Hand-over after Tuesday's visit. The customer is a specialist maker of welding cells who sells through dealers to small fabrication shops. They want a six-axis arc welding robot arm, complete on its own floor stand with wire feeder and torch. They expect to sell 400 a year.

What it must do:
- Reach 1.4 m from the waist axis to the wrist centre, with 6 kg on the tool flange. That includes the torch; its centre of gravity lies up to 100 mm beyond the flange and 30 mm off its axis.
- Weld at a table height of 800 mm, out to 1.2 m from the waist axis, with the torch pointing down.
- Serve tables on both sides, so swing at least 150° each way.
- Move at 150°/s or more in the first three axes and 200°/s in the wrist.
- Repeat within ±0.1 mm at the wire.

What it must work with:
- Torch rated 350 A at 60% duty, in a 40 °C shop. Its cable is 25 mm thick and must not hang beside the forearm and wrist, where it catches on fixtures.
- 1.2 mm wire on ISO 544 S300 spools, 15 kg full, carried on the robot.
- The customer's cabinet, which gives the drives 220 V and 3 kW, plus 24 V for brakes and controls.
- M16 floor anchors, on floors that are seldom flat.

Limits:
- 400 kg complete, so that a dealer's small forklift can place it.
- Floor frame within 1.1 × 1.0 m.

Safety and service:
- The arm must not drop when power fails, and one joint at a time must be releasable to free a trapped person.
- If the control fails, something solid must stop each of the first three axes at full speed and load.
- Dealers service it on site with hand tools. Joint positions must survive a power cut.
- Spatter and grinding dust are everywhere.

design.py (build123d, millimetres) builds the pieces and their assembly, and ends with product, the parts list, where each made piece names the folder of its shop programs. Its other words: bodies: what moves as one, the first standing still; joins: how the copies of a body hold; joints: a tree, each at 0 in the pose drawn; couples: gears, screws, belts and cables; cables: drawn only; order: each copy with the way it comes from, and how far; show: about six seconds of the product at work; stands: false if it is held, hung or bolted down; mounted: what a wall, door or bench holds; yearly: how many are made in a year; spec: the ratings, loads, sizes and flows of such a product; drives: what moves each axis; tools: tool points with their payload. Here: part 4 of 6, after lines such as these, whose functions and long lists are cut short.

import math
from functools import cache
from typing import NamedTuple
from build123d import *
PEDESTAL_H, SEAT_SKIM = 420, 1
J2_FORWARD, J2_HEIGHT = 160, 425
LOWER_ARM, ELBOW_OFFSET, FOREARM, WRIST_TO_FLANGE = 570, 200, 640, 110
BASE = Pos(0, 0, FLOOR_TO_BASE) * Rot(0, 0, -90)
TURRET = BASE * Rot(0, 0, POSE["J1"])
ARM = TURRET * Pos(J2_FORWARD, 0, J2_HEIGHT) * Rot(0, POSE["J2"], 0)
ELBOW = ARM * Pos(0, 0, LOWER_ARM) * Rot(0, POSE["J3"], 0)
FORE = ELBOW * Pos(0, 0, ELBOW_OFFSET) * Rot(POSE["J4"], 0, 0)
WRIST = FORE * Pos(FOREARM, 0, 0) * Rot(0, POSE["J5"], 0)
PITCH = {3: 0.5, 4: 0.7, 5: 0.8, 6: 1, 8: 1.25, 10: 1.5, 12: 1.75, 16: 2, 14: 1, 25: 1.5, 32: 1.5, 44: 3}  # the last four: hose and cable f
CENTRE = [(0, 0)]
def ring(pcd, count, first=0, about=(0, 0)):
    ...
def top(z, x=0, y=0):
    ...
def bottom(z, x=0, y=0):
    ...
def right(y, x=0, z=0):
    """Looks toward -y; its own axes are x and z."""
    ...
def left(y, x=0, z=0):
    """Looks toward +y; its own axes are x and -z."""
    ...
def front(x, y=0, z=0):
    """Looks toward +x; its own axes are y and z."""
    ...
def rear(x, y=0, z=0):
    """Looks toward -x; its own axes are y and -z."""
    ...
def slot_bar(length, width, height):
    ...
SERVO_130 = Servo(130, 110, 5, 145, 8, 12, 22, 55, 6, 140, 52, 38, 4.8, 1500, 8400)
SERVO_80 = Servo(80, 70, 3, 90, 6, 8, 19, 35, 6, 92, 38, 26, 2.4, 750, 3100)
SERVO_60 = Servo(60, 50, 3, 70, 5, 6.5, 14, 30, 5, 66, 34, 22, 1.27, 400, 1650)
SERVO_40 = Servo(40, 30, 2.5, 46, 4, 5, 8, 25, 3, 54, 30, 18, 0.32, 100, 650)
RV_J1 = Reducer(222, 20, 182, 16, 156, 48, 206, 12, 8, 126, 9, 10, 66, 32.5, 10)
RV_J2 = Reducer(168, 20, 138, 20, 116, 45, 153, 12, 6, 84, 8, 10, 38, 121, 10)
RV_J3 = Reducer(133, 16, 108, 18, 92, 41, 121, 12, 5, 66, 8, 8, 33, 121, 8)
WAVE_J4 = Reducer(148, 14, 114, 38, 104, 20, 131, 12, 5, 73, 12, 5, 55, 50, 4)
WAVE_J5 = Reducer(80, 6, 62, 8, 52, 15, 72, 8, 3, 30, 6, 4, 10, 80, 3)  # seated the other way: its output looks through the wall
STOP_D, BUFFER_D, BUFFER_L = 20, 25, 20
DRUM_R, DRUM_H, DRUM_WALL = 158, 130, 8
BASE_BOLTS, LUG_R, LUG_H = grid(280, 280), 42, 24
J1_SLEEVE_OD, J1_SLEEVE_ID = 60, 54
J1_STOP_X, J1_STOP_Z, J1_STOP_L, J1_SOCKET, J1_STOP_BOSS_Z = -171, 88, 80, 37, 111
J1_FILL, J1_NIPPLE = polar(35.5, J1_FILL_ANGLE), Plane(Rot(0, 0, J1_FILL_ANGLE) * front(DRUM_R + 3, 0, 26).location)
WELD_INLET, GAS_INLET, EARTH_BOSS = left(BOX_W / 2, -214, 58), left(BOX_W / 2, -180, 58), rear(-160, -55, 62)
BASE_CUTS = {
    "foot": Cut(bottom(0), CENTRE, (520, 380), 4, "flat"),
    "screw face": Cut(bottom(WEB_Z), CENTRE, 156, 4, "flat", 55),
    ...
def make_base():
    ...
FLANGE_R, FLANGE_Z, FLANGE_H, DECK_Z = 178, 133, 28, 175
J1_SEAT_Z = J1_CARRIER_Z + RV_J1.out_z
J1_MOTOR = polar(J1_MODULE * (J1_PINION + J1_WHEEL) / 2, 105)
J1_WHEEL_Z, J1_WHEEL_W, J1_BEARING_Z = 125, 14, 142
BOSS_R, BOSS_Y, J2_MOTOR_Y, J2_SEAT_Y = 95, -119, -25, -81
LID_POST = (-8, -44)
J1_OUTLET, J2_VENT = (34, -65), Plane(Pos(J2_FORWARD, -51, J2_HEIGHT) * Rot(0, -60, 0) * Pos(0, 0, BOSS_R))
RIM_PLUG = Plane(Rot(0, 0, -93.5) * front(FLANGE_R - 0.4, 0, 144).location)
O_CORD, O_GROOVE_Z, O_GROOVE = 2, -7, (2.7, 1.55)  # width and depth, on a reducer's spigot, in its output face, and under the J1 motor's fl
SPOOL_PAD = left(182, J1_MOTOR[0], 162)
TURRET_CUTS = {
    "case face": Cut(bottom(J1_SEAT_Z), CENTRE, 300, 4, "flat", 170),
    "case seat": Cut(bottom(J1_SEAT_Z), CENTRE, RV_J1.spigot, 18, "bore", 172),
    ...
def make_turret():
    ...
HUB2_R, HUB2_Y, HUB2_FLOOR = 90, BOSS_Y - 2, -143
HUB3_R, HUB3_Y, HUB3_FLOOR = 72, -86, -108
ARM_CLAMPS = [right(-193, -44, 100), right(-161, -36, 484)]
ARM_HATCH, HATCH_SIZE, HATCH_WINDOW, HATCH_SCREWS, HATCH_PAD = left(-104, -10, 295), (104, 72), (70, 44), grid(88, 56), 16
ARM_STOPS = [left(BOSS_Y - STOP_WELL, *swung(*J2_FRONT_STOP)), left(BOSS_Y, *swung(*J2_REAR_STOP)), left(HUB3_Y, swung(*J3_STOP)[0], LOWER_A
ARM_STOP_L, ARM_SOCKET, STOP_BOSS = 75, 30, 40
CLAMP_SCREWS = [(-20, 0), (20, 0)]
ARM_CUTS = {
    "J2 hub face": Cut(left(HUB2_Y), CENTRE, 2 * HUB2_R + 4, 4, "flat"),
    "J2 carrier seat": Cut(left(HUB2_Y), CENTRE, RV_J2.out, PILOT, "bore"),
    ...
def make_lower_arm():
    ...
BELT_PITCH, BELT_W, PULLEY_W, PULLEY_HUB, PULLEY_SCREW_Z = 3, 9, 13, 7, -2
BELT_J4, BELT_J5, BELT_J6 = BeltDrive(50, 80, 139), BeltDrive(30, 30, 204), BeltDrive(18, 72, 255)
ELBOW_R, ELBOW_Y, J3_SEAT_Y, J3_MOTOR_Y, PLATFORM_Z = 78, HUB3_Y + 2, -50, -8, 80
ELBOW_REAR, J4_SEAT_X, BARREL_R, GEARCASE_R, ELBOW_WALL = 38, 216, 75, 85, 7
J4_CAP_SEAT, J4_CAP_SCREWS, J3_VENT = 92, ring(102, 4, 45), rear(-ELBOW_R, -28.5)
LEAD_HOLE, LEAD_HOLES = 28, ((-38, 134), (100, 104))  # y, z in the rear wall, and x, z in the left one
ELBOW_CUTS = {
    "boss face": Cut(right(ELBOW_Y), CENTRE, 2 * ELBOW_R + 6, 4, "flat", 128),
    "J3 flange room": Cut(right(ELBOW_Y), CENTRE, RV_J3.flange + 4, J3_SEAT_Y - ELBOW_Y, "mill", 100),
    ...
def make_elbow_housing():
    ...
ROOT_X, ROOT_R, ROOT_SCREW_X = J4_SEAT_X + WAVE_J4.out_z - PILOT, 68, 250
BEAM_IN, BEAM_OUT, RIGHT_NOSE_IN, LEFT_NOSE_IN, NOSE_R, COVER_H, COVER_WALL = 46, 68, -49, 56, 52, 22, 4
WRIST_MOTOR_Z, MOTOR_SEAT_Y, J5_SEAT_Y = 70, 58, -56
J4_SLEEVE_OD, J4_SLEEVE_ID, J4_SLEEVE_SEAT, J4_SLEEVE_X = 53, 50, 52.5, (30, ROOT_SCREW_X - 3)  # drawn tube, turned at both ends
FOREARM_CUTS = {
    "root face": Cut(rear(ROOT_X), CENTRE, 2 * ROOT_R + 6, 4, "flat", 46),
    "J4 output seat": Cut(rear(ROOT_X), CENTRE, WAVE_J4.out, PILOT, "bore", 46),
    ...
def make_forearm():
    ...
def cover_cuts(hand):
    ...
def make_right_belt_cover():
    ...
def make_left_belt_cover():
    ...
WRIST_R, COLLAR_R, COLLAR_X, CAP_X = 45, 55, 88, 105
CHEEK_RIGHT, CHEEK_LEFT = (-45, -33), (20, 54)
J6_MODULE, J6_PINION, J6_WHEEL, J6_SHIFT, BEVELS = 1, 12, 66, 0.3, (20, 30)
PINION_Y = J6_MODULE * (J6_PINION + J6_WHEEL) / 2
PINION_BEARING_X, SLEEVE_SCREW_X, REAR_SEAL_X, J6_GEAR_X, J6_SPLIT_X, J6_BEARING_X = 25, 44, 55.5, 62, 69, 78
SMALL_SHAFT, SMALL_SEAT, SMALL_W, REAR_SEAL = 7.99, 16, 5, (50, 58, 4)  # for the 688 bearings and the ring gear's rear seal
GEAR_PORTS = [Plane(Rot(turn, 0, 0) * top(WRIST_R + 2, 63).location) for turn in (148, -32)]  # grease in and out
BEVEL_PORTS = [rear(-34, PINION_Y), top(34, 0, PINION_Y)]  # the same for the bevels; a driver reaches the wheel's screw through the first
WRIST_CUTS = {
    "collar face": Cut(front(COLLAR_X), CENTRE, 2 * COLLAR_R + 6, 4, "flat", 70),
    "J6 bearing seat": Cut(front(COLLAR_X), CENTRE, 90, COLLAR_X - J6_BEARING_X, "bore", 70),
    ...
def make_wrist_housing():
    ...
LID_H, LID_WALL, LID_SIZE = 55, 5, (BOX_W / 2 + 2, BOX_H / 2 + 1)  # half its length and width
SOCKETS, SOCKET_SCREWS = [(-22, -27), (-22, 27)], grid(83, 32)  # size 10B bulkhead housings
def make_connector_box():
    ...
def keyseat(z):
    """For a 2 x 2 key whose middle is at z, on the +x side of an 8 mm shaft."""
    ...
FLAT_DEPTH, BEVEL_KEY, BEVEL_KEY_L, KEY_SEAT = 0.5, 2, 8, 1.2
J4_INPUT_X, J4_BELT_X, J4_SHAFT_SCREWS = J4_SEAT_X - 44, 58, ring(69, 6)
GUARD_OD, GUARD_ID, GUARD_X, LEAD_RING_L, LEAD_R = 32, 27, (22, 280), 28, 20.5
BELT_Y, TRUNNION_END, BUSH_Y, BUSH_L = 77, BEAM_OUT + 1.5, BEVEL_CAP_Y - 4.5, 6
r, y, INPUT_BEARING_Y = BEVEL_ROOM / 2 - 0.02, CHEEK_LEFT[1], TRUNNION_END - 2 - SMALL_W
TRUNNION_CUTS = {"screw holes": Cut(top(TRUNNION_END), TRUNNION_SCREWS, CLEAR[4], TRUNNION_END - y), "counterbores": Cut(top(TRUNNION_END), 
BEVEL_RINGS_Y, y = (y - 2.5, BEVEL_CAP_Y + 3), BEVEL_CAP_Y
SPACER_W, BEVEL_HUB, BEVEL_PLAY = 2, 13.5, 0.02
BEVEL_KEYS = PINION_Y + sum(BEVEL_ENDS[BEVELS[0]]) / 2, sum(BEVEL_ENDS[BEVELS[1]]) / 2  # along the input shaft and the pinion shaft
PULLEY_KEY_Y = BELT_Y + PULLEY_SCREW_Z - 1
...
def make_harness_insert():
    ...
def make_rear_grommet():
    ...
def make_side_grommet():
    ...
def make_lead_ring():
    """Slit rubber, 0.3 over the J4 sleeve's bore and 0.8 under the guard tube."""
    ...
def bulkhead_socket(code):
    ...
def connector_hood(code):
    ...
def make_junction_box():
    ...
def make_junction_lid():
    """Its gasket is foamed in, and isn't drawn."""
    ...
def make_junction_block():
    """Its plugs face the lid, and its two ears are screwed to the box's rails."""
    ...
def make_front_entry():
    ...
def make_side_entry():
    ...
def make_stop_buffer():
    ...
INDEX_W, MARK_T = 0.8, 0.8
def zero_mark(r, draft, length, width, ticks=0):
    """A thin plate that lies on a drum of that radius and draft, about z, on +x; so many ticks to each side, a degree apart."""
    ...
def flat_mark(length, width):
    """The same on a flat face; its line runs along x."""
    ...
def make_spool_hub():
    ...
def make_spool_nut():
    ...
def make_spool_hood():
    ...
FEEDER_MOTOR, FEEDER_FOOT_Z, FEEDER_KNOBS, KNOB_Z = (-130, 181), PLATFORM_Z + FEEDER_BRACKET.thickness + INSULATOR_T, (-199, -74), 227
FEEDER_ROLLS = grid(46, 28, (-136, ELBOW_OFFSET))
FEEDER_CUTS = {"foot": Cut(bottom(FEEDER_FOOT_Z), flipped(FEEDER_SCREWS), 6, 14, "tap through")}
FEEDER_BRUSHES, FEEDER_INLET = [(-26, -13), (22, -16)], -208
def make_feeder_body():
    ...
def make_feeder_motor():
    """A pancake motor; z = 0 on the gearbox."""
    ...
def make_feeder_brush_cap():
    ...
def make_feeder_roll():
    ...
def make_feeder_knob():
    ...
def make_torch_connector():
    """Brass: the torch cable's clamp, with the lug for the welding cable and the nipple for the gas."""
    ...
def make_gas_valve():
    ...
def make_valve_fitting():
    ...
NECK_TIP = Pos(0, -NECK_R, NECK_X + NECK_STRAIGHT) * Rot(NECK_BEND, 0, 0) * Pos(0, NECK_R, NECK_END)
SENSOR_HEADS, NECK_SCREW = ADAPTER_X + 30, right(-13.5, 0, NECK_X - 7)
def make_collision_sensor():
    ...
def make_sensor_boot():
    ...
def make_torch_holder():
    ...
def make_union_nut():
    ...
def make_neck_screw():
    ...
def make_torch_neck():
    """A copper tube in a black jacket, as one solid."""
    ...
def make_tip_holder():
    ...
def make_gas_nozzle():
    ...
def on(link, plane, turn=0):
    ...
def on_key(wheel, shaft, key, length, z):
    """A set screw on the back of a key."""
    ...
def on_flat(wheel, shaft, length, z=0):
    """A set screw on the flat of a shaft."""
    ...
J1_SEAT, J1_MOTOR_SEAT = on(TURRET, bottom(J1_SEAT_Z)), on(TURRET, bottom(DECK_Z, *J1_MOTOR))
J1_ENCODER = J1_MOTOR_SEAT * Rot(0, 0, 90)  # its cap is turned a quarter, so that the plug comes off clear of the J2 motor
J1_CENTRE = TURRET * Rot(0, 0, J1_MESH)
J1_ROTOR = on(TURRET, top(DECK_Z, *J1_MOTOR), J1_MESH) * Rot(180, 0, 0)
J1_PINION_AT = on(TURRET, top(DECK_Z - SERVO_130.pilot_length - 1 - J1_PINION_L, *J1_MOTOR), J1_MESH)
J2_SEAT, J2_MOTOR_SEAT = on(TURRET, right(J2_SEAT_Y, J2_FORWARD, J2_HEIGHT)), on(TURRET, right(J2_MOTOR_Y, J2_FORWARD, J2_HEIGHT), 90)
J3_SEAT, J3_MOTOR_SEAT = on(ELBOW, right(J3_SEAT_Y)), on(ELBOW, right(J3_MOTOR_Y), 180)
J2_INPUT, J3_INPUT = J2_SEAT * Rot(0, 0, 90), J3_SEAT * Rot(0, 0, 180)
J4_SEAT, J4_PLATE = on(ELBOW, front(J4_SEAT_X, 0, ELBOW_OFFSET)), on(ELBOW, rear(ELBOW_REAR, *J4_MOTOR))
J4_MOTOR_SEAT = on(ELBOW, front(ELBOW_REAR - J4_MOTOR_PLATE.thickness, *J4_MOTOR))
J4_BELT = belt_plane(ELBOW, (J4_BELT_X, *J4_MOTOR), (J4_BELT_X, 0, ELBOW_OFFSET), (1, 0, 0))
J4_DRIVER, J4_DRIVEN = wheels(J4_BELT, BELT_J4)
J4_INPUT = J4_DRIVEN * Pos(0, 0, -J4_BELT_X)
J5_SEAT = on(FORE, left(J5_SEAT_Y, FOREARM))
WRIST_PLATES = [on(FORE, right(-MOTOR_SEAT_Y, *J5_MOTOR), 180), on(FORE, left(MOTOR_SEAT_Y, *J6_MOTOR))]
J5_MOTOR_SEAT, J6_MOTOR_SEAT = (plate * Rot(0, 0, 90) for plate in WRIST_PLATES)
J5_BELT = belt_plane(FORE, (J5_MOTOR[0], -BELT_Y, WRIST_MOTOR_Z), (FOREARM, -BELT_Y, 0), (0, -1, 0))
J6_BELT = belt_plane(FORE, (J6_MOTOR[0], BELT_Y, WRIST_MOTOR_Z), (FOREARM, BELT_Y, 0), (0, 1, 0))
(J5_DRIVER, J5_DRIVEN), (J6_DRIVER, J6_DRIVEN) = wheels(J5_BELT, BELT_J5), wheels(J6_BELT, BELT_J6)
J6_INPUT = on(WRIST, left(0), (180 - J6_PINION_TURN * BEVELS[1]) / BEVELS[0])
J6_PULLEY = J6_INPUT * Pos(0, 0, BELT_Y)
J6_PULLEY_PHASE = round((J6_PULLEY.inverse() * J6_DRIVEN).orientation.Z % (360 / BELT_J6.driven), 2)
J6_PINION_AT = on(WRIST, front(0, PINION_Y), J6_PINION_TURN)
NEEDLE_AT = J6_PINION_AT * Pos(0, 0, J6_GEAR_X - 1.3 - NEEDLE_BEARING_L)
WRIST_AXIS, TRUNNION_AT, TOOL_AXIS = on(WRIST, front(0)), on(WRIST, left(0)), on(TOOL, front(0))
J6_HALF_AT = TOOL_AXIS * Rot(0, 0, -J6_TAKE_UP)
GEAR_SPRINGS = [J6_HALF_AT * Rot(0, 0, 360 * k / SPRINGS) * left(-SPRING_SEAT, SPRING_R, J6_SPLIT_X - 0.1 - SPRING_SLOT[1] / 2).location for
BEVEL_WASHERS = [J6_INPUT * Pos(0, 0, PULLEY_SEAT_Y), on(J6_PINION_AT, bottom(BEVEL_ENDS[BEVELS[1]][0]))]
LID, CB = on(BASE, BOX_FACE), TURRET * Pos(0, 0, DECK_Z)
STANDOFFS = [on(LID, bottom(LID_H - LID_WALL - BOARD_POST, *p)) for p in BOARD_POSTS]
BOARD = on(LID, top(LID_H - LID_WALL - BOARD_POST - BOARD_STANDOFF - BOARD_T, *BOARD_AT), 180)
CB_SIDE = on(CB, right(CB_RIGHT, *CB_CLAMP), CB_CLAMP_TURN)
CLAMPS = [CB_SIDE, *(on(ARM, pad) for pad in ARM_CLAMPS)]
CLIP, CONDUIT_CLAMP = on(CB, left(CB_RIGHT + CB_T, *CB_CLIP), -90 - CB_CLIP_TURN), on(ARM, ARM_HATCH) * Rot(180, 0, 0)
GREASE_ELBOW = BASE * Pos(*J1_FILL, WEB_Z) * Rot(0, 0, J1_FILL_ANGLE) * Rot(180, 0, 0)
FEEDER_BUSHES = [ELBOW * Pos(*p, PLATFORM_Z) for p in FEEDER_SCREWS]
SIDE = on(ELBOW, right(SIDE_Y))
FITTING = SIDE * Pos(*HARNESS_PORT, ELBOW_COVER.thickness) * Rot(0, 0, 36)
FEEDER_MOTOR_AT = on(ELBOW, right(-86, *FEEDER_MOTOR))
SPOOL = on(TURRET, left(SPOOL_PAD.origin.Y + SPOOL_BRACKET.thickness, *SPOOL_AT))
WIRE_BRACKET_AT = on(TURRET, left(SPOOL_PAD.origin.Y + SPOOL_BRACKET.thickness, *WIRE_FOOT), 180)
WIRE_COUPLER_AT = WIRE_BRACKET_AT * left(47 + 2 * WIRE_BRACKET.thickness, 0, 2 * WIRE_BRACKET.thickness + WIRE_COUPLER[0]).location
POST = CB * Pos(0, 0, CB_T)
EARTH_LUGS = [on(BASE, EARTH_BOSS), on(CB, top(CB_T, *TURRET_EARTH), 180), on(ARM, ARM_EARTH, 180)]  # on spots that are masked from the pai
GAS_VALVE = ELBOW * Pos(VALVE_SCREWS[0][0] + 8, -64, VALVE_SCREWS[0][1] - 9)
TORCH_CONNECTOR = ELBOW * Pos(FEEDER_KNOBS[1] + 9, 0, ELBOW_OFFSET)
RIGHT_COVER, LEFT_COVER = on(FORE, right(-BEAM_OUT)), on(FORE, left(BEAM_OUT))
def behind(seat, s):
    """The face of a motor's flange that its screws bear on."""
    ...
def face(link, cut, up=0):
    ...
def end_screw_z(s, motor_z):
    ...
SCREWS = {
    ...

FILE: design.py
    "Lid screw": (4, 10, "turret", CB * Pos(0, 0, CB_H + CABLE_BOX_LID.thickness), [*CB_LID_SCREWS, LID_POST]),
    "Box clamp screw": (5, 12, "turret", CB_SIDE * Pos(0, 0, 3), CLAMP_SCREWS),
    "Box clip screw": (6, 12, "turret", on(CLIP, bottom(-CB_T)), CLIP_SCREWS),
    "Spool bracket screw": (8, 20, "turret", *face(TURRET, TURRET_CUTS["spool screws"], SPOOL_BRACKET.thickness)),
    "Spool hub screw": (12, 35, "turret", SPOOL * bottom(-SPOOL_BRACKET.thickness).location, CENTRE),
    "Wire bracket screw": (6, 10, "turret", WIRE_BRACKET_AT * Pos(0, 0, WIRE_BRACKET.thickness), WIRE_SCREWS),
    "J2 case screw": (6, 30, "turret", *face(TURRET, TURRET_CUTS["J2 case screws"], RV_J2.thick)),
    "J2 motor screw": (8, 25, "turret", behind(J2_MOTOR_SEAT, SERVO_130), ring(SERVO_130.pcd, 4, 45)),
    "J2 input screw": (6, 20, "J2 rotor", J2_INPUT * Pos(0, 0, end_screw_z(SERVO_130, J2_SEAT_Y - J2_MOTOR_Y)), CENTRE),
    "J2 carrier screw": (10, 35, "lower arm", on(ARM, ARM_CUTS["J2 screw face"].face), ARM_CUTS["J2 holes"].at),
    "Arm clamp screw": (5, 12, "lower arm", ARM, [pad.location * Pos(*p, 3) for pad in ARM_CLAMPS for p in CLAMP_SCREWS]),
    "Arm clip screw": (6, 20, "lower arm", on(ARM, ARM_HATCH.offset(ARM_HATCH_PLATE.thickness)), CONDUIT_SCREWS),
    "Arm hatch screw": (5, 12, "lower arm", *face(ARM, ARM_CUTS["hatch screws"], ARM_HATCH_PLATE.thickness)),
    "Arm earth screw": (6, 10, "lower arm", EARTH_LUGS[2] * Pos(0, 0, 1), CENTRE),
    "J3 carrier screw": (8, 30, "lower arm", on(ARM, ARM_CUTS["J3 screw face"].face), ARM_CUTS["J3 holes"].at),
    "J3 case screw": (5, 25, "elbow", *face(ELBOW, ELBOW_CUTS["J3 case screws"], RV_J3.thick)),
    "J3 motor screw": (6, 16, "elbow", behind(J3_MOTOR_SEAT, SERVO_80), ring(SERVO_80.pcd, 4, 45)),
    "J3 input screw": (6, 20, "J3 rotor", J3_INPUT * Pos(0, 0, end_screw_z(SERVO_80, J3_SEAT_Y - J3_MOTOR_Y)), CENTRE),
    "J4 case screw": (5, 20, "elbow", *face(ELBOW, ELBOW_CUTS["J4 case screws"], WAVE_J4.thick - 6)),
    "J4 shaft screw": (4, 16, "J4 input", J4_INPUT * bottom(J4_INPUT_X - 8).location, J4_SHAFT_SCREWS),
    "J4 cap screw": (4, 14, "elbow", *face(ELBOW, ELBOW_CUTS["J4 cap screws"], 7)),
    "J4 motor screw": (5, 12, "elbow", behind(J4_MOTOR_SEAT, SERVO_60), ring(SERVO_60.pcd, 4, 45)),
    "J4 plate screw": (5, 16, "elbow", *face(ELBOW, ELBOW_CUTS["J4 plate screws"], J4_MOTOR_PLATE.thickness)),
    "Elbow cover screw": (5, 10, "elbow", *face(ELBOW, ELBOW_CUTS["cover screws"], ELBOW_COVER.thickness)),
    "Feeder bracket screw": (6, 14, "elbow", *face(ELBOW, ELBOW_CUTS["bracket screws"], FEEDER_BRACKET.thickness)),
    "Feeder screw": (6, 25, "elbow", *face(ELBOW, FEEDER_CUTS["foot"], FEEDER_FOOT_Z - PLATFORM_Z + FEEDER_BUSH_FLANGE + FEEDER_WASHER[2])),
    "Valve screw": (4, 12, "elbow", on(ELBOW, right(-88)), VALVE_SCREWS),
    "Forearm screw": (5, 25, "forearm", on(FORE, front(ROOT_SCREW_X)), FOREARM_CUTS["root screws"].at),
    "J5 case screw": (3, 12, "forearm", *face(FORE, FOREARM_CUTS["J5 case screws"], WAVE_J5.thick)),
    "J5 motor screw": (4, 10, "forearm", behind(J5_MOTOR_SEAT, SERVO_40), ring(SERVO_40.pcd, 4, 45)),
    "J6 motor screw": (4, 10, "forearm", behind(J6_MOTOR_SEAT, SERVO_40), ring(SERVO_40.pcd, 4, 45)),
    "J5 plate screw": (4, 12, "forearm", *face(FORE, FOREARM_CUTS["J5 plate screws"], WRIST_MOTOR_PLATE.thickness)),
    "J6 plate screw": (4, 12, "forearm", *face(FORE, FOREARM_CUTS["J6 plate screws"], WRIST_MOTOR_PLATE.thickness)),
    "Right cover screw": (4, 20, "forearm", *face(RIGHT_COVER, cover_cuts(1)["counterbores"], -8)),
    "Left cover screw": (4, 20, "forearm", *face(LEFT_COVER, cover_cuts(-1)["counterbores"], -8)),
    "J5 output screw": (4, 16, "wrist", on(WRIST, left(CHEEK_RIGHT[1])), WAVE_J5.output_screws()),
    "Trunnion screw": (4, 50, "wrist", *face(TRUNNION_AT, TRUNNION_CUTS["counterbores"], -4)),
    "Bevel pinion screw": (4, 10, "J6 input", BEVEL_WASHERS[0] * Pos(0, 0, 1), CENTRE),
    "Bevel wheel screw": (4, 10, "J6 pinion", BEVEL_WASHERS[1] * Pos(0, 0, 1), CENTRE),
    "Wrist cap screw": (4, 16, "wrist", *face(WRIST_AXIS, WRIST_CAP_CUTS["counterbores"], -7)),
    "Ring gear screw": (3, 30, "flange", *face(TOOL_AXIS, FLANGE_CUTS["counterbores"], -4)),
    "Insulator screw": (4, 16, "flange", *face(TOOL_AXIS, ADAPTER_CUTS["counterbores"], -14)),
    "Sensor screw": (4, 45, "flange", TOOL_AXIS * Pos(0, 0, SENSOR_HEADS), SENSOR_SCREWS),
}

# Set screws, with thread locker: thread, length, body, place.
SET_SCREWS = {
    "J4 motor set screw": (4, 6, "J4 rotor", on_key(J4_DRIVER, SERVO_60.shaft, SERVO_60.key, 6, pulley_screw(True))),
    "J4 pulley set screw": (4, 6, "J4 input", on_flat(J4_DRIVEN, 60, 6, -pulley_screw(True))),
    "J4 second set screw": (4, 6, "J4 input", on_flat(J4_DRIVEN * Rot(0, 0, -90), 60, 6, -pulley_screw(True))),
    "J5 motor set screw": (3, 4, "J5 rotor", on_key(J5_DRIVER, SERVO_40.shaft, SERVO_40.key, 4, pulley_screw(True))),
    "J5 pulley set screw": (3, 6, "J5 input", on_key(J5_DRIVEN, 8, BEVEL_KEY, 6, PULLEY_SCREW_Z)),
    "J6 motor set screw": (3, 4, "J6 rotor", on_key(J6_DRIVER, SERVO_40.shaft, SERVO_40.key, 4, pulley_screw(True))),
    "J6 pulley set screw": (4, 10, "J6 input", on_key(J6_PULLEY, 8, BEVEL_KEY, 10, PULLEY_SCREW_Z)),
    "Sleeve set screw": (4, 6, "wrist", on_flat(on(WRIST, front(0, PINION_Y)), SMALL_SEAT, 6, SLEEVE_SCREW_X)),
}
GREASE_PLUGS = [on(TURRET, top(DECK_Z, *J1_OUTLET)), on(TURRET, J2_VENT.offset(-0.3)), on(ARM, ARM_CUTS["J2 grease port"].face), on(ARM, ARM_CUTS["J3 grease port"].face), on(ELBOW, J3_VENT.offset(-0.3)),
                *(on(WRIST, port.offset(-0.3)) for port in GEAR_PORTS + BEVEL_PORTS)]
# Dowels: body, the piece that each is pressed into, its link, its hole, and its length; half of it stands out.
DOWELS = {
    "Base dowel": ("base", "Pedestal top", Pos(0, 0, PEDESTAL_H - TOP_T), PEDESTAL_CUTS["dowels"], 24),
    "J1 dowel": ("base", "Base", BASE, BASE_CUTS["carrier dowel"], 20),
    "J2 dowel": ("lower arm", "Lower arm", ARM, ARM_CUTS["J2 dowel"], 20),
    "J3 dowel": ("lower arm", "Lower arm", ARM, ARM_CUTS["J3 dowel"], 16),
    "J4 dowel": ("forearm", "Forearm", FORE, FOREARM_CUTS["root dowel"], 8),
    "J5 dowel": ("wrist", "Wrist housing", WRIST, WRIST_CUTS["J5 dowel"], 6),
    "Gear dowel": ("flange", "Tool flange", TOOL_AXIS, FLANGE_CUTS["gear dowel"], 8),
    "Flange dowel": ("flange", "Tool flange", TOOL_AXIS, FLANGE_CUTS["dowel"], 8),
    "Sensor dowel": ("flange", "Torch insulator", TOOL_AXIS, ADAPTER_CUTS["sensor dowel"], 8),
}
DIAMOND_DOWELS = ("J1 dowel", "J2 dowel", "J4 dowel")  # the pilot centres the link, so these only clock it: their lands look along the bolt circle
J1_STOP_AT, ARM_STOPS_AT = BASE * Pos(J1_STOP_X, 0, J1_STOP_Z - J1_SOCKET), [on(ARM, boss.offset(-ARM_SOCKET)) for boss in ARM_STOPS]
BUFFERS = [J1_STOP_AT * Pos(0, 0, J1_STOP_L - BUFFER_L), *(at * Pos(0, 0, ARM_STOP_L - BUFFER_L) for at in ARM_STOPS_AT)]
# Zero marks: body, the piece that carries it, place, shape, and its sizes.
ZERO_MARKS = {
    "Base zero mark": ("base", "Base", BASE * Pos(0, 0, 112) * Rot(0, 0, -4), zero_mark, DRUM_R - 1.12, 2.5 / 135, 28, 11),
    "J1 zero mark": ("turret", "Turret", TURRET * Pos(0, 0, FLANGE_Z + 11) * Rot(0, 0, -4), zero_mark, FLANGE_R - 0.39, 1 / 28, 70, 14, 10),
    "Turret zero mark": ("turret", "Turret", on(TURRET, right(BOSS_Y + 7, J2_FORWARD, J2_HEIGHT), 20.5), zero_mark, BOSS_R, 0, 28, 11),
    "J2 zero mark": ("lower arm", "Lower arm", on(ARM, right(HUB2_Y - 7), 20.5), zero_mark, HUB2_R + 0.7, 2 / 62, 28, 11),
    "J3 zero mark": ("lower arm", "Lower arm", on(ARM, right(HUB3_Y - 7, 0, LOWER_ARM), 4), zero_mark, HUB3_R + 0.53, 2 / 40, 24, 10),
    "Elbow zero mark": ("elbow", "Elbow housing", on(ELBOW, right(-82), 4) * Pos(ELBOW_R + 7, 0), flat_mark, 24, 10),
    "J4 zero mark": ("elbow", "Elbow housing", on(ELBOW, front(J4_SEAT_X - 9, 0, ELBOW_OFFSET), 192), zero_mark, BARREL_R + 0.12, 0.01, 28, 11),
    "Forearm zero mark": ("forearm", "Forearm", on(FORE, front(ROOT_X + 7), 192), zero_mark, ROOT_R - 0.4, 0, 12, 8),
    "J5 zero mark": ("forearm", "Forearm", on(FORE, left(BEAM_OUT - 6, FOREARM)), zero_mark, NOSE_R + 0.15, 0.0175, 20, 9),
    "Cheek zero mark": ("wrist", "Wrist housing", on(WRIST, left(CHEEK_LEFT[1], NOSE_R + 7)), flat_mark, 20, 9),
    "J6 zero mark": ("wrist", "Wrist cap", WRIST_AXIS * Pos(0, 0, CAP_X - 5), zero_mark, COLLAR_R, 0, 18, 7),
    "Tool zero mark": ("flange", "Torch insulator", TOOL_AXIS * Pos(0, 0, CAP_X + 5.5), zero_mark, 56, 0, 18, 6),
}


def dowels(name):
    _, _, link, hole, length = DOWELS[name]
    shape = diamond_pin if name in DIAMOND_DOWELS else pin
    return [on(link, hole.face) * Pos(*p, -length / 2) * shape(hole.size, length) for p in hole.at]


def mark(name):
    _, _, place, shape, *sizes = ZERO_MARKS[name]
    return place * shape(*sizes)


def screw_places(name):
    *_, plane, places = SCREWS[name]
    return [plane * (p if isinstance(p, Location) else Pos(*p)) for p in places]


def screws(name):
    if name in SET_SCREWS:
        return [SET_SCREWS[name][3] * set_screw(*SET_SCREWS[name][:2])]
    return [place * cap_screw(*SCREWS[name][:2]) for place in screw_places(name)]


def each(places, piece):
    return [place * piece for place in places]


def spigot_ring(u):
    return o_ring(round(u.spigot - 2 * O_GROOVE[1]), O_CORD)


def face_ring_at(u):
    return Pos(0, 0, u.out_z - O_GROOVE[1] + O_CORD / 2)


if __name__ == "__main__":
    assembly = Compound(children=[
        Pos(0, 0, PEDESTAL_H - TOP_T) * make_pedestal_top(),  # Pedestal top-1
        *each([Pos(*p, PEDESTAL_H - TOP_T - FOOT_T) for p in BASE_BOLTS], make_bolt_pad()),  # Bolt pad
        *each([Pos(x, 0, z) * Rot(90, 0, 0) for z in (LOW_RAIL, HIGH_RAIL) for x in (-RAIL, RAIL)], make_side_rail()),  # Side rail
        *each([Pos(0, y, z) * Rot(0, 90, 0) for z, y in ((LOW_RAIL, -RAIL), (LOW_RAIL, RAIL), (HIGH_RAIL, -RAIL), (HIGH_RAIL, RAIL), (HIGH_RAIL, -BEARER_Y), (HIGH_RAIL, BEARER_Y))], make_cross_rail()),  # Cross rail
        *each([Pos(x, y, FOOT_T + FRAME_H / 2) for y in (-RAIL, RAIL) for x in (-RAIL, RAIL)], make_leg()),  # Leg
        *each([Pos(i * FOOT_X, j * FOOT_Y, FOOT_T / 2) * Rot(90 + 90 * j, 90 - 90 * i, 0) * Pos(0, 0, -FOOT_T / 2) for j in (-1, 1) for i in (-1, 1)], make_foot()),  # Foot
        right(-FRAME_W / 2, 0, FOOT_T).location * make_front_panel(),  # Front panel-1

        BASE * make_base(),  # Base-1
        *each([BASE * Pos(*p, LUG_H) for p in BASE_BOLTS], tube(30, 6.5, 3)),  # Base washer
        BASE * make_j1_sleeve(),  # J1 sleeve-1
        J1_STOP_AT * pin(STOP_D, J1_STOP_L),  # J1 stop-1
        *each(ARM_STOPS_AT, pin(STOP_D, ARM_STOP_L)),  # Arm stop
        *each(BUFFERS, make_stop_buffer()),  # Stop buffer
        on(BASE, J1_NIPPLE) * make_grease_nipple(),  # Grease nipple-1
        GREASE_ELBOW * make_grease_elbow(),  # Grease elbow-1
        on(BASE, WELD_INLET) * make_welding_inlet(),  # Welding inlet-1
        on(BASE, WELD_INLET) * make_welding_inlet_pin(),  # Welding inlet pin-1
        on(BASE, GAS_INLET) * make_gas_inlet(),  # Gas inlet-1
        *each(EARTH_LUGS, make_earth_lug()),  # Earth lug
        BASE * make_harness_clamp(),  # Harness clamp-1
        *each(GREASE_PLUGS, set_screw(8, 8)),  # Grease plug
        LID * make_connector_box(),  # Connector box-1
        LID * Pos(*SOCKETS[0], LID_H) * bulkhead_socket("power"),  # Bulkhead socket-1
        LID * Pos(*SOCKETS[0], LID_H) * connector_hood("power"),  # Connector hood-1
        LID * Pos(*SOCKETS[1], LID_H) * bulkhead_socket("signals"),  # Signal socket-1
        LID * Pos(*SOCKETS[1], LID_H) * connector_hood("signals"),  # Signal hood-1
        BOARD * make_battery_board(),  # Battery board-1
        *each(STANDOFFS, make_board_standoff()),  # Board standoff
        LID * Pos(0, 0, LID_H) * make_battery_hatch(),  # Battery hatch-1

        J1_SEAT * cycloid_case(RV_J1),  # J1 reducer case-1
        on(BASE, bottom(J1_SEAT_Z)) * cycloid_carrier(RV_J1),  # J1 reducer carrier-1
        on(J1_CENTRE, bottom(J1_SEAT_Z)) * make_j1_centre_gear(),  # J1 reducer input-1
        J1_SEAT * Pos(0, 0, O_GROOVE_Z) * spigot_ring(RV_J1),  # J1 O-ring-1
        J1_SEAT * face_ring_at(RV_J1) * o_ring(FACE_RING[RV_J1], O_CORD),  # J1 face ring-1
        J1_CENTRE * make_j1_wheel(),  # J1 wheel-1
        TURRET * Pos(0, 0, J1_BEARING_Z) * bearing_ring(80, 100, 10, True),  # J1 wheel bearing inner-1
        TURRET * Pos(0, 0, J1_BEARING_Z) * bearing_ring(80, 100, 10, False),  # J1 wheel bearing outer-1
        on(TURRET, bottom(DECK_Z - 3)) * lip_seal(J1_SLEEVE_OD - 0.1, 72, 7),  # J1 sleeve seal-1
        J1_PINION_AT * make_j1_pinion(),  # J1 pinion-1
        TURRET * Pos(*J1_MOTOR, DECK_Z - O_GROOVE[1] / 2) * o_ring(SERVO_130.pilot, O_CORD),  # J1 motor ring-1
        J1_PINION_AT * Pos(0, 0, -2) * tube(28, 10.7, 2),  # J1 pinion washer-1
        *each([J1_MOTOR_SEAT, J2_MOTOR_SEAT], servo_stator(SERVO_130)),  # Large motor stator
        *each([J1_ROTOR, J2_MOTOR_SEAT], servo_rotor(SERVO_130)),  # Large motor rotor
        *each([J1_MOTOR_SEAT, J2_MOTOR_SEAT], servo_brake(SERVO_130)),  # Large motor brake
        *each([J1_ENCODER, J2_MOTOR_SEAT], servo_encoder(SERVO_130)),  # Large motor encoder
        TURRET * make_turret(),  # Turret-1
        on(TURRET, RIM_PLUG) * set_screw(8, 8),  # Rim plug-1
        CB * make_cable_box(),  # Cable box-1
        CB * Pos(0, 0, CB_H) * make_cable_box_lid(),  # Cable box lid-1
        *each([on(CB, bottom(CB_H - CB_T, *p)) for p in CB_LID_SCREWS], weld_nut(4)),  # Lid nut
        *each([on(CB_SIDE, bottom(-CB_T, *p)) for p in CLAMP_SCREWS], weld_nut(5)),  # Clamp nut
        POST * make_harness_post(),  # Harness post-1
        POST * make_post_liner(),  # Post liner-1
        on(POST, POST_LUG.offset(5)) * cap_screw(5, 12),  # Post closing screw-1
        CB * Pos(*LID_POST, CB_T) * make_lid_post(),  # Lid post-1
        CB * make_junction_box(),  # Junction box-1
        CB * make_junction_lid(),  # Junction lid-1
        CB * make_junction_block(),  # Junction block-1
        CB * make_front_entry(),  # Front entry-1
        CB * make_side_entry(),  # Side entry-1
        on(CB, rear(CB_REAR, *CB_GLAND)) * gland(25, CABLE_D + 0.4),  # Cable gland-1
        on(CB, front(CB_REAR + CB_T, *CB_GLAND)) * lock_nut(25),  # Gland nut-1
        *each(CLAMPS, saddle_clamp()),  # Cable clamp
        *each(CLAMPS, cable_liner(CABLE_D, CLAMP_H - 3.5, 20, left(0, 0, CLAMP_H))),  # Clamp liner
        CLIP * make_harness_clip(),  # Harness clip-1
        CLIP * cable_liner(SLEEVE_D, CLIP_H - 1, 18, left(0, -CLIP_LEG, CLIP_H)),  # Clip liner-1
        *each([CLIP * Pos(*p, 2) for p in CLIP_SCREWS], hex_nut(6, 10, 5.2)),  # Clip nut
        on(TURRET, right(SPOOL_PAD.origin.Y + SPOOL_BRACKET.thickness)) * make_spool_bracket(),  # Spool bracket-1
        SPOOL * make_spool_hub(),  # Spool hub-1
        SPOOL * make_spool_nut(),  # Spool nut-1
        SPOOL * make_spool_hood(),  # Spool hood-1
        WIRE_BRACKET_AT * make_wire_bracket(),  # Wire bracket-1
        WIRE_COUPLER_AT * make_wire_coupler(),  # Wire coupler-1
        WIRE_COUPLER_AT * Pos(0, 0, -WIRE_BRACKET.thickness - 5) * lock_nut(WIRE_COUPLER[1]),  # Coupler nut-1

        J2_SEAT * cycloid_case(RV_J2),  # J2 reducer case-1
        on(ARM, right(J2_SEAT_Y)) * cycloid_carrier(RV_J2),  # J2 reducer carrier-1
        J2_INPUT * cycloid_input_gear(RV_J2, SERVO_130, J2_SEAT_Y - J2_MOTOR_Y),  # J2 reducer input-1
        J2_SEAT * Pos(0, 0, O_GROOVE_Z) * spigot_ring(RV_J2),  # J2 O-ring-1
        J2_SEAT * face_ring_at(RV_J2) * o_ring(FACE_RING[RV_J2], O_CORD),  # J2 face ring-1
        J2_MOTOR_SEAT * Pos(0, 0, 9) * lip_seal(35, 52, 7),  # J2 input seal-1
        ARM * make_lower_arm(),  # Lower arm-1
        on(ARM, ARM_HATCH) * make_arm_hatch(),  # Arm hatch-1
        CONDUIT_CLAMP * make_conduit_clamp(),  # Conduit clamp-1
        CONDUIT_CLAMP * make_conduit_saddle(),  # Conduit saddle-1

        J3_SEAT * cycloid_case(RV_J3),  # J3 reducer case-1
        on(ARM, right(J3_SEAT_Y, 0, LOWER_ARM)) * cycloid_carrier(RV_J3),  # J3 reducer carrier-1
        J3_INPUT * cycloid_input_gear(RV_J3, SERVO_80, J3_SEAT_Y - J3_MOTOR_Y),  # J3 reducer input-1
        J3_SEAT * Pos(0, 0, O_GROOVE_Z) * spigot_ring(RV_J3),  # J3 O-ring-1
        J3_SEAT * face_ring_at(RV_J3) * o_ring(FACE_RING[RV_J3], O_CORD),  # J3 face ring-1
        J3_MOTOR_SEAT * Pos(0, 0, 6) * lip_seal(30, 47, 7),  # J3 input seal-1
        J3_MOTOR_SEAT * servo_stator(SERVO_80),  # J3 motor stator-1
        J3_MOTOR_SEAT * servo_rotor(SERVO_80),  # J3 motor rotor-1
        J3_MOTOR_SEAT * servo_brake(SERVO_80),  # J3 motor brake-1
        J3_MOTOR_SEAT * servo_encoder(SERVO_80),  # J3 motor encoder-1
        ELBOW * make_elbow_housing(),  # Elbow housing-1
        SIDE * make_elbow_cover(),  # Elbow cover-1
        FITTING * make_harness_fitting(),  # Harness fitting-1
        SIDE * Pos(*HARNESS_PORT, -6) * make_harness_insert(),  # Harness insert-1
        on(ELBOW, rear(ELBOW_REAR + 10, *LEAD_HOLES[0])) * make_rear_grommet(),  # Rear grommet-1
        on(ELBOW, left(56, *LEAD_HOLES[1])) * make_side_grommet(),  # Side grommet-1
        SIDE * Pos(*HARNESS_PORT, -5) * lock_nut(32),  # Fitting nut-1

        J4_SEAT * make_j4_reducer_case(),  # J4 reducer case-1
        on(FORE, front(J4_SEAT_X)) * make_j4_reducer_output(),  # J4 reducer output-1
        J4_INPUT * Pos(0, 0, J4_SEAT_X) * make_j4_wave_generator(),  # J4 wave generator-1
        J4_INPUT * make_j4_hollow_shaft(),  # J4 hollow shaft-1
        on(ELBOW, front(0, 0, ELBOW_OFFSET)) * make_j4_bearing_cap(),  # J4 bearing cap-1
        *each([J4_INPUT * Pos(0, 0, ELBOW_REAR), TRUNNION_AT * Pos(0, 0, BEAM_OUT - 10)], bearing_ring(60, 78, 10, True)),  # Slim bearing inner
        *each([J4_INPUT * Pos(0, 0, ELBOW_REAR), TRUNNION_AT * Pos(0, 0, BEAM_OUT - 10)], bearing_ring(60, 78, 10, False)),  # Slim bearing outer
        J4_DRIVEN * Rot(180, 0, 0) * pulley(BELT_J4.driven, 60.03, 0, 72, 4, 1),  # J4 driven pulley-1
        J4_DRIVER * pulley(BELT_J4.motor, SERVO_60.shaft, SERVO_60.key, 30, 4),  # J4 motor pulley-1
        J4_BELT * belt(BELT_J4),  # J4 belt-1
        J4_PLATE * make_j4_motor_plate(),  # J4 motor plate-1
        J4_MOTOR_SEAT * servo_stator(SERVO_60),  # J4 motor stator-1
        J4_DRIVER * Pos(0, 0, ELBOW_REAR - J4_MOTOR_PLATE.thickness - J4_BELT_X) * servo_rotor(SERVO_60),  # J4 motor rotor-1
        J4_MOTOR_SEAT * servo_brake(SERVO_60),  # J4 motor brake-1
        J4_MOTOR_SEAT * servo_encoder(SERVO_60),  # J4 motor encoder-1
        on(FORE, front(0)) * make_j4_sleeve(),  # J4 sleeve-1
        on(FORE, front(0)) * make_j4_guard_tube(),  # J4 guard tube-1
        on(FORE, front(J4_SLEEVE_X[1] - LEAD_RING_L)) * make_lead_ring(),  # Lead ring-1
        on(ELBOW, front(0, 0, ELBOW_OFFSET)) * make_j4_sleeve_bush(),  # J4 sleeve bush-1
        FORE * make_forearm(),  # Forearm-1
        RIGHT_COVER * make_right_belt_cover(),  # Right belt cover-1
        LEFT_COVER * make_left_belt_cover(),  # Left belt cover-1

        *each(WRIST_PLATES, make_wrist_motor_plate()),  # Wrist motor plate
        *each([J5_MOTOR_SEAT, J6_MOTOR_SEAT], servo_stator(SERVO_40)),  # Wrist motor stator
        *each([wheel * Pos(0, 0, MOTOR_SEAT_Y - BELT_Y) for wheel in (J5_DRIVER, J6_DRIVER)], servo_rotor(SERVO_40)),  # Wrist motor rotor
        *each([J5_MOTOR_SEAT, J6_MOTOR_SEAT], servo_brake(SERVO_40)),  # Wrist motor brake
        *each([J5_MOTOR_SEAT, J6_MOTOR_SEAT], servo_encoder(SERVO_40)),  # Wrist motor encoder
        J5_DRIVER * pulley(BELT_J5.motor, SERVO_40.shaft, SERVO_40.key, 20, 3),  # J5 motor pulley-1
        J5_DRIVEN * pulley(BELT_J5.driven, 8, BEVEL_KEY, 0, 3, 1),  # J5 driven pulley-1
        J5_BELT * belt(BELT_J5),  # J5 belt-1
        J5_SEAT * make_j5_reducer_case(),  # J5 reducer case-1

        on(WRIST, left(J5_SEAT_Y)) * make_j5_reducer_output(),  # J5 reducer output-1
        J5_DRIVEN * Rot(180, 0, 0) * Pos(0, 0, BELT_Y + J5_SEAT_Y) * make_j5_wave_generator(),  # J5 wave generator-1
        WRIST * make_wrist_housing(),  # Wrist housing-1
        TRUNNION_AT * make_trunnion(),  # Trunnion-1
        TRUNNION_AT * make_bevel_cap(),  # Bevel cap-1
        TRUNNION_AT * Pos(0, 0, BUSH_Y) * tube(10.03, 2.01, BUSH_L),  # Bevel bush-1
        *each([TRUNNION_AT * Pos(0, 0, y) for y in BEVEL_RINGS_Y], o_ring(39, 1.5)),  # Bevel O-ring

        J6_DRIVER * pulley(BELT_J6.motor, SERVO_40.shaft, SERVO_40.key, 20, 3),  # J6 motor pulley-1
        J6_PULLEY * pulley(BELT_J6.driven, 8, BEVEL_KEY, 0, 4, 1, J6_PULLEY_PHASE),  # J6 driven pulley-1
        J6_BELT * belt(BELT_J6),  # J6 belt-1
        J6_INPUT * make_j6_input_shaft(),  # J6 input shaft-1
        J6_INPUT * Pos(0, 0, PINION_Y) * bevel_gear(BEVELS[0]),  # Bevel pinion-1
        J6_PINION_AT * bevel_gear(BEVELS[1]),  # Bevel wheel-1
        J6_PINION_AT * make_j6_pinion_shaft(),  # J6 pinion shaft-1
        *each([on(shaft, keyseat(z).face) for shaft, z in zip((J6_INPUT, J6_PINION_AT), BEVEL_KEYS)], joined([slot_bar(BEVEL_KEY_L, BEVEL_KEY, BEVEL_KEY)])),  # Bevel key
        on(J6_INPUT, keyseat(PULLEY_KEY_Y).face) * joined([slot_bar(BEVEL_KEY_L, BEVEL_KEY, BEVEL_KEY)]),  # Pulley key-1
        *each([J6_INPUT * Pos(0, 0, INPUT_BEARING_Y - SPACER_W), J6_PINION_AT * Pos(0, 0, PINION_BEARING_X - SPACER_W)], make_bevel_spacer()),  # Bevel spacer
        *each(BEVEL_WASHERS, tube(12, 3.85, 1)),  # Bevel washer
        on(WRIST, front(0, PINION_Y)) * make_j6_bearing_sleeve(),  # J6 bearing sleeve-1
        NEEDLE_AT * make_needle_bearing_cup(),  # Needle bearing-1
        NEEDLE_AT * make_needle_bearing_needles(),  # Needle cage-1
        *each(small_bearings := [TRUNNION_AT * Pos(0, 0, INPUT_BEARING_Y), J6_PINION_AT * Pos(0, 0, PINION_BEARING_X)], bearing_ring(8, 16, 5, True)),  # Small bearing inner
        *each(small_bearings, bearing_ring(8, 16, 5, False)),  # Small bearing outer
        TOOL_AXIS * make_j6_ring_gear(),  # J6 ring gear-1
        J6_HALF_AT * make_j6_rear_gear(),  # J6 rear gear-1
        *each(GEAR_SPRINGS, make_j6_gear_spring()),  # J6 gear spring
        *each([TOOL_AXIS * Pos(*p, J6_SPLIT_X - SPRING_PIN_L / 2) for p in SPRING_PINS], make_spring_pin()),  # Spring pin
        TOOL_AXIS * Pos(0, 0, J6_GROOVE[2] - CIRCLIP_T) * make_gear_circlip(),  # Gear circlip-1
        WRIST_AXIS * Pos(0, 0, REAR_SEAL_X) * lip_seal(*REAR_SEAL),  # J6 rear seal-1
        WRIST_AXIS * Pos(0, 0, COLLAR_X) * make_wrist_gasket(),  # Wrist gasket-1
        WRIST_AXIS * Pos(0, 0, J6_BEARING_X) * make_j6_inner_ring(),  # J6 bearing inner-1
        WRIST_AXIS * Pos(0, 0, J6_BEARING_X) * make_j6_outer_ring(),  # J6 bearing outer-1
        WRIST_AXIS * make_wrist_cap(),  # Wrist cap-1
        on(WRIST_AXIS, bottom(CAP_X - 2)) * lip_seal(70, 85, 8),  # J6 seal-1
        TOOL_AXIS * make_tool_flange(),  # Tool flange-1

        TOOL_AXIS * make_torch_insulator(),  # Torch insulator-1
        TOOL_AXIS * make_wrist_liner(),  # Wrist liner-1
        TOOL_AXIS * make_collision_sensor(),  # Collision sensor-1
        TOOL_AXIS * make_sensor_boot(),  # Sensor boot-1
        TOOL_AXIS * make_torch_holder(),  # Torch holder-1
        TOOL_AXIS * make_union_nut(),  # Union nut-1
        on(TOOL_AXIS, NECK_SCREW) * make_neck_screw(),  # Neck screw-1
        TOOL_AXIS * make_torch_neck(),  # Torch neck-1
        TOOL_AXIS * NECK_TIP * make_tip_holder(),  # Contact tip-1
        TOOL_AXIS * NECK_TIP * make_gas_nozzle(),  # Gas nozzle-1
        ELBOW * Pos(0, 0, PLATFORM_Z) * make_feeder_bracket(),  # Feeder bracket-1
        ELBOW * Pos(*INSULATOR_AT, FEEDER_FOOT_Z - INSULATOR_T) * make_feeder_insulator(),  # Feeder insulator-1
        *each(FEEDER_BUSHES, make_feeder_bush()),  # Feeder bush
        *each([on(at, bottom(-FEEDER_BUSH_FLANGE)) for at in FEEDER_BUSHES], tube(*FEEDER_WASHER)),  # Feeder washer
        ELBOW * make_feeder_body(),  # Feeder body-1
        FEEDER_MOTOR_AT * make_feeder_motor(),  # Feeder motor-1
        *each([FEEDER_MOTOR_AT * Pos(*p, 49) for p in FEEDER_BRUSHES], make_feeder_brush_cap()),  # Feeder brush cap
        *each([on(ELBOW, left(-14, *p)) for p in FEEDER_ROLLS], make_feeder_roll()),  # Feeder roll
        *each([on(ELBOW, top(KNOB_Z, x)) for x in FEEDER_KNOBS], make_feeder_knob()),  # Feeder knob
        TORCH_CONNECTOR * make_torch_connector(),  # Torch connector-1
        GAS_VALVE * make_gas_valve(),  # Gas valve-1
        *each([on(GAS_VALVE, rear(-14, 0, 12)), on(GAS_VALVE, front(14, 0, 12))], make_valve_fitting()),  # Valve fitting

        mark("Base zero mark"),  # Base zero mark-1
        mark("J1 zero mark"),  # J1 zero mark-1
        mark("Turret zero mark"),  # Turret zero mark-1
        mark("J2 zero mark"),  # J2 zero mark-1
        mark("J3 zero mark"),  # J3 zero mark-1
        mark("Elbow zero mark"),  # Elbow zero mark-1
        mark("J4 zero mark"),  # J4 zero mark-1
        mark("Forearm zero mark"),  # Forearm zero mark-1
        mark("J5 zero mark"),  # J5 zero mark-1
        mark("Cheek zero mark"),  # Cheek zero mark-1
        mark("J6 zero mark"),  # J6 zero mark-1
        mark("Tool zero mark"),  # Tool zero mark-1
        *dowels("Base dowel"),  # Base dowel
        *dowels("J1 dowel"),  # J1 dowel
        *dowels("J2 dowel"),  # J2 dowel
        *dowels("J3 dowel"),  # J3 dowel
        *dowels("J4 dowel"),  # J4 dowel
        *dowels("J5 dowel"),  # J5 dowel
        *dowels("Gear dowel"),  # Gear dowel
        *dowels("Flange dowel"),  # Flange dowel
        *dowels("Sensor dowel"),  # Sensor dowel

        *screws("Levelling screw"),  # Levelling screw
        *screws("Base bolt"),  # Base bolt
        *screws("Connector box screw"),  # Connector box screw
        *screws("Socket screw"),  # Socket screw
        *screws("Board screw"),  # Board screw
        *screws("Battery hatch screw"),  # Battery hatch screw
        *screws("Earth screw"),  # Earth screw
        *screws("J1 carrier screw"),  # J1 carrier screw
        *screws("J1 case screw"),  # J1 case screw
        *screws("J1 wheel screw"),  # J1 wheel screw
        *screws("J1 pinion screw"),  # J1 pinion screw
        *screws("J1 motor screw"),  # J1 motor screw
        *screws("Cable box screw"),  # Cable box screw
        *screws("Turret earth screw"),  # Turret earth screw
        *screws("Junction screw"),  # Junction screw
        *screws("Junction block screw"),  # Junction block screw
        *screws("Junction lid screw"),  # Junction lid screw
        *screws("Post foot screw"),  # Post foot screw
        *screws("Lid screw"),  # Lid screw
        *screws("Box clamp screw"),  # Box clamp screw
        *screws("Box clip screw"),  # Box clip screw
        *screws("Spool bracket screw"),  # Spool bracket screw
        *screws("Spool hub screw"),  # Spool hub screw
        *screws("Wire bracket screw"),  # Wire bracket screw
        *screws("J2 case screw"),  # J2 case screw
        *screws("J2 motor screw"),  # J2 motor screw
        *screws("J2 input screw"),  # J2 input screw
        *screws("J2 carrier screw"),  # J2 carrier screw
        *screws("Arm clamp screw"),  # Arm clamp screw
        *screws("Arm clip screw"),  # Arm clip screw
        *screws("Arm hatch screw"),  # Arm hatch screw
        *screws("Arm earth screw"),  # Arm earth screw
        *screws("J3 carrier screw"),  # J3 carrier screw
        *screws("J3 case screw"),  # J3 case screw
        *screws("J3 motor screw"),  # J3 motor screw
        *screws("J3 input screw"),  # J3 input screw
        *screws("J4 case screw"),  # J4 case screw
        *screws("J4 shaft screw"),  # J4 shaft screw
        *screws("J4 cap screw"),  # J4 cap screw
        *screws("J4 motor screw"),  # J4 motor screw
        *screws("J4 plate screw"),  # J4 plate screw
        *screws("Elbow cover screw"),  # Elbow cover screw
        *screws("Feeder bracket screw"),  # Feeder bracket screw
        *screws("Feeder screw"),  # Feeder screw
        *screws("Valve screw"),  # Valve screw
        *screws("Forearm screw"),  # Forearm screw
        *screws("J5 case screw"),  # J5 case screw
        *screws("J5 motor screw"),  # J5 motor screw
        *screws("J6 motor screw"),  # J6 motor screw
        *screws("J5 plate screw"),  # J5 plate screw
        *screws("J6 plate screw"),  # J6 plate screw
        *screws("Right cover screw"),  # Right cover screw
        *screws("Left cover screw"),  # Left cover screw
        *screws("J5 output screw"),  # J5 output screw
        *screws("Trunnion screw"),  # Trunnion screw
        *screws("Bevel pinion screw"),  # Bevel pinion screw
        *screws("Bevel wheel screw"),  # Bevel wheel screw
        *screws("Wrist cap screw"),  # Wrist cap screw
        *screws("Ring gear screw"),  # Ring gear screw
        *screws("Insulator screw"),  # Insulator screw
        *screws("Sensor screw"),  # Sensor screw
        *screws("J4 motor set screw"),  # J4 motor set screw
        *screws("J4 pulley set screw"),  # J4 pulley set screw
        *screws("J4 second set screw"),  # J4 second set screw
        *screws("J5 motor set screw"),  # J5 motor set screw
        *screws("J5 pulley set screw"),  # J5 pulley set screw
        *screws("J6 motor set screw"),  # J6 motor set screw
        *screws("J6 pulley set screw"),  # J6 pulley set screw
        *screws("Sleeve set screw"),  # Sleeve set screw
    ])


# ---------------------------------------------------------------- product
def spot(link, point=(0, 0, 0)):
    return [round(v, 3) for v in (link * Pos(*point)).position]


def way(link, direction=(0, 0, 1)):
    return [round(v, 6) for v in ((link * Pos(*direction)).position - link.position).normalized()]


def threads(cuts):
    return [{"male": False, "d": c.size, "pitch": PITCH[c.size], "from": spot(c.face.location, (*p, 0)), "to": spot(c.face.location, (*p, -c.depth))}
            for c in cuts.values() if c.how.startswith("tap") for p in c.at]


def thread(d, start, end, male=False):
    return [{"male": male, "d": d, "pitch": PITCH[d], "from": list(start), "to": list(end)}]


def made(name, material, finish):
    return {name: {"folder": name.lower().replace(" ", "_"), "material": material, "finish": finish}}


def unit(sold_as, parts):
    """The parts of one bought unit: name: (finish, grams), or (finish, grams, threads)."""
    material = lambda finish: next((m for word, m in (("rubber", "rubber"), ("plastic", "PA6"), ("clear", "PC"), ("brass", "brass"), ("copper", "copper"), ("aluminium", "aluminium")) if word in finish), "alloy steel")
    return {name: {"bought": sold_as, "material": material(finish), "finish": finish, "grams": grams, **({"threads": more[0]} if more else {})} for name, (finish, grams, *more) in parts.items()}


def servo(name, s):
    end = thread(6, (0, 0, s.shaft_length), (0, 0, s.shaft_length - 16)) if s.flange > 70 else None
    return unit(f"AC servo motor 220 V {s.watts} W, {s.flange} flange, {s.torque} N m at 3000 rpm, 4500 at most, with {s.key} mm key, 24 V brake, oil seal and 17-bit absolute encoder",
                {f"{name} stator": ("black paint", round(0.55 * s.grams)), f"{name} rotor": ("bright steel", round(0.22 * s.grams), *[end] * bool(end)),
                 f"{name} brake": ("black paint", round(0.18 * s.grams)), f"{name} encoder": ("black plastic", round(0.05 * s.grams))})


def cycloid(axis, u, rated, grams, input_threads=None):
    return unit(f"cycloidal reducer, two-stage RV type with main bearings, {'hollow, ' * (u is RV_J1)}{u.flange} flange, {u.ratio} to 1, {rated} N m",
                {f"{axis} reducer case": ("blackened steel", round(0.44 * grams)), f"{axis} reducer carrier": ("bright steel", round(0.52 * grams), threads(output_holes(u))),
                 f"{axis} reducer input": ("bright steel", round(0.04 * grams), *[input_threads] * bool(input_threads))})


def bought_pulley(name, teeth, bore, key, hub, screw, grams):
    z, rim = pulley_screw(hub), hub / 2 or teeth * BELT_PITCH / (2 * math.pi) - 2
    tapped = thread(screw, (rim, 0, z), (bore / 2 + KEYS[key][1], 0, z)) if key else thread(screw, (rim, 0, z), (bore / 2, 0, z)) + thread(screw, (0, rim, z), (0, bore / 2, z))
    return unit(f"pulley for round-tooth 3 mm belt, 9 wide, {teeth} teeth, {'one flange' if 'driven' in name else 'two flanges'}, bored {bore}, " + (f"keyway {key}, one set screw" if key else "two set screws"),
                {name: ("aluminium", grams, tapped)})


def bought_belt(name, drive):
    return {name: {"bought": f"timing belt round-tooth 3 mm, 9 wide, endless, {drive.teeth * BELT_PITCH} long, {drive.teeth} teeth", "material": "rubber", "finish": "black rubber", "grams": round(0.06 * drive.teeth), "flexible": True}}


def bought_dowel(name, d, length):
    if name in DIAMOND_DOWELS:
        return {"bought": f"diamond locating pin {d} x {length}, hardened, shank m6, head g6 with lands of {DIAMOND_LAND * d:g}", "material": "alloy steel", "finish": "ground steel"}
    return {"bought": f"ISO2338 {d}x{length}"}


def bought_weld_nut(name, d):
    return {name: {"bought": f"hexagon weld nut M{d}", "material": STEEL, "finish": BLACK, "grams": 1, "threads": thread(d, (0, 0, 0), (0, 0, d / 2 + 1.5))}}


def bought_mark(name):
    shape, *sizes = ZERO_MARKS[name][3:]
    length, width = sizes[2:4] if shape is zero_mark else sizes
    finish = {"J1 zero mark": "aluminium", "Forearm zero mark": "#f0c419 plastic"}.get(name, "black plastic")
    return unit(f"self-adhesive {name.lower()}, engraved", {name: (finish, round(length * width * MARK_T * (2.7 if finish == "aluminium" else 1.1) / 1000, 2))})


def seal(name, size, grams):
    return unit(f"rotary shaft seal {size}, type A, nbr", {name: ("black rubber", grams)})


YELLOW, BLACK, GREY = "#f0c419 paint", "#1c1d1f paint", "#34373a paint"
IRON, ALUMINIUM, STEEL, SHEET, GEAR_STEEL = "cast iron", "aluminium A356", "mild steel S235", "steel DC01", "case-hardening steel 16MnCr5"
CYCLOIDS = {"J1": RV_J1, "J2": RV_J2, "J3": RV_J3}
PIECES = {
    **{k: v for name in ("Pedestal top", "Bolt pad", "Side rail", "Cross rail", "Leg", "Foot", "Front panel") for k, v in made(name, STEEL, GREY).items()},
    **made("Base", IRON, GREY), **made("Connector box", ALUMINIUM, GREY), **made("Turret", IRON, YELLOW), **made("Lower arm", "ductile iron", YELLOW),
    **made("Elbow housing", ALUMINIUM, YELLOW), **made("Forearm", ALUMINIUM, YELLOW), **made("Wrist housing", ALUMINIUM, YELLOW),
    **made("Right belt cover", ALUMINIUM, BLACK), **made("Left belt cover", ALUMINIUM, BLACK),
    **made("Cable box", STEEL, BLACK), **made("Cable box lid", SHEET, YELLOW), **made("Elbow cover", SHEET, BLACK), **made("Feeder bracket", STEEL, BLACK), **made("Spool bracket", STEEL, BLACK),
    **made("J4 motor plate", STEEL, "blackened steel"), **made("Wrist motor plate", STEEL, "blackened steel"),
    **made("J1 sleeve", "steel C45", "bright steel"), **made("J1 wheel", GEAR_STEEL, "bright steel"), **made("J1 pinion", GEAR_STEEL, "bright steel"),
    **made("J4 hollow shaft", "steel C45", "bright steel"), **made("J4 sleeve", "aluminium 6061-T6", "aluminium"), **made("Trunnion", "steel C45", "bright steel"),
    **made("Bevel cap", "steel C45", "blackened steel"), **made("J6 input shaft", "alloy steel 42CrMo4", "bright steel"), **made("J6 pinion shaft", GEAR_STEEL, "bright steel"),
    **made("J4 bearing cap", "aluminium 6061-T6", YELLOW), **made("J6 ring gear", GEAR_STEEL, "bright steel"), **made("Tool flange", "alloy steel 42CrMo4", "bright steel"),
    **made("Wrist cap", "aluminium 6061-T6", YELLOW), **made("Torch insulator", "phenolic laminate", "black plastic"),
    **made("J6 rear gear", GEAR_STEEL, "bright steel"), **made("J6 bearing sleeve", "steel C45", "bright steel"), **made("Bevel spacer", "steel C45", "ground steel"), **made("Wrist gasket", "rubber NBR", "black rubber"),
    **made("Feeder insulator", "phenolic laminate", "black plastic"), **made("J4 sleeve bush", "phenolic laminate", "black plastic"),
    **made("Wrist liner", "phenolic laminate", "black plastic"), **made("Battery board", "FR4", "green plastic"),
    **made("J4 guard tube", "phenolic laminate", "black plastic"), **made("Feeder bush", "phenolic laminate", "black plastic"), **made("J6 gear spring", "spring steel", "bright steel"),
    **made("Arm hatch", STEEL, YELLOW), **made("Battery hatch", SHEET, GREY), **made("Wire bracket", STEEL, BLACK),

    **servo("Large motor", SERVO_130), **servo("J3 motor", SERVO_80), **servo("J4 motor", SERVO_60), **servo("Wrist motor", SERVO_40),
    **cycloid("J1", RV_J1, 490, 14600, threads(J1_INPUT_CUTS)), **cycloid("J2", RV_J2, 500, 7400), **cycloid("J3", RV_J3, 245, 4000),
    **unit("strain wave reducer, large-bore hollow unit 32 with crossed roller bearing, 50 to 1, 76 N m, bore 55",
           {"J4 reducer case": ("black paint", 1700), "J4 reducer output": ("bright steel", 1000, threads(output_holes(WAVE_J4))), "J4 wave generator": ("bright steel", 500, threads(J4_INPUT_CUTS))}),
    **unit("strain wave reducer, flat unit 17 with crossed roller bearing, 80 to 1, 22 N m, keyed input shaft",
           {"J5 reducer case": ("grey steel", 300), "J5 reducer output": ("bright steel", 190, threads(output_holes(WAVE_J5))), "J5 wave generator": ("bright steel", 70)}),
    **bought_pulley("J4 motor pulley", BELT_J4.motor, SERVO_60.shaft, SERVO_60.key, 30, 4, 62), **bought_pulley("J4 driven pulley", BELT_J4.driven, 60, 0, 72, 4, 80),
    **bought_pulley("J5 motor pulley", BELT_J5.motor, 8, SERVO_40.key, 20, 3, 24), **bought_pulley("J5 driven pulley", BELT_J5.driven, 8, BEVEL_KEY, 0, 3, 19),
    **bought_pulley("J6 motor pulley", BELT_J6.motor, 8, SERVO_40.key, 20, 3, 11), **bought_pulley("J6 driven pulley", BELT_J6.driven, 8, BEVEL_KEY, 0, 4, 122),
    **bought_belt("J4 belt", BELT_J4), **bought_belt("J5 belt", BELT_J5), **bought_belt("J6 belt", BELT_J6),
    **{k: v for name, z, grams in (("Bevel pinion", BEVELS[0], 12), ("Bevel wheel", BEVELS[1], 25))
       for k, v in unit(f"straight bevel gear, module 1, {z} teeth, case hardened and lapped with its mate, bore 8, keyway 2", {name: ("blackened steel", grams)}).items()},
    **unit("parallel key DIN6885 A 2 x 2 x 8, steel C45", {"Bevel key": ("bright steel", 0.2)}), **unit("parallel key DIN6885 A 2 x 2 x 8, steel C45, for the pulley", {"Pulley key": ("bright steel", 0.2)}),
    **unit("large or penny washer ISO7093 M4, 12 x 1, zinc steel", {"Bevel washer": ("zinc steel", 0.8)}),
    **unit("drawn cup needle bearing HK0910, 9 x 13 x 10", {"Needle bearing": ("bright steel", 2.2), "Needle cage": ("bright steel", 1.8)}), "Bevel O-ring": {"bought": "ORING 39x1.5"},
    "Bevel bush": {"bought": "oiled plain bush 6 x 10 x 6", "material": "sintered bronze", "finish": "bronze", "grams": 2},
    **unit("thin section bearing 80 x 100 x 10, radial, 15 kN", {"J1 wheel bearing inner": ("ground steel", 85), "J1 wheel bearing outer": ("ground steel", 65)}),
    **unit("thin section bearing 60 x 78 x 10, radial, sealed both sides (2RS), 11.4 kN", {"Slim bearing inner": ("ground steel", 60), "Slim bearing outer": ("ground steel", 45)}),
    **unit("crossed roller bearing 60 x 90 x 13, split outer ring, 24.3 kN", {"J6 bearing inner": ("ground steel", 127), "J6 bearing outer": ("ground steel", 173)}),
    **unit("ball bearing 688-2RS, 8 x 16 x 5", {"Small bearing inner": ("ground steel", 2), "Small bearing outer": ("ground steel", 2)}),
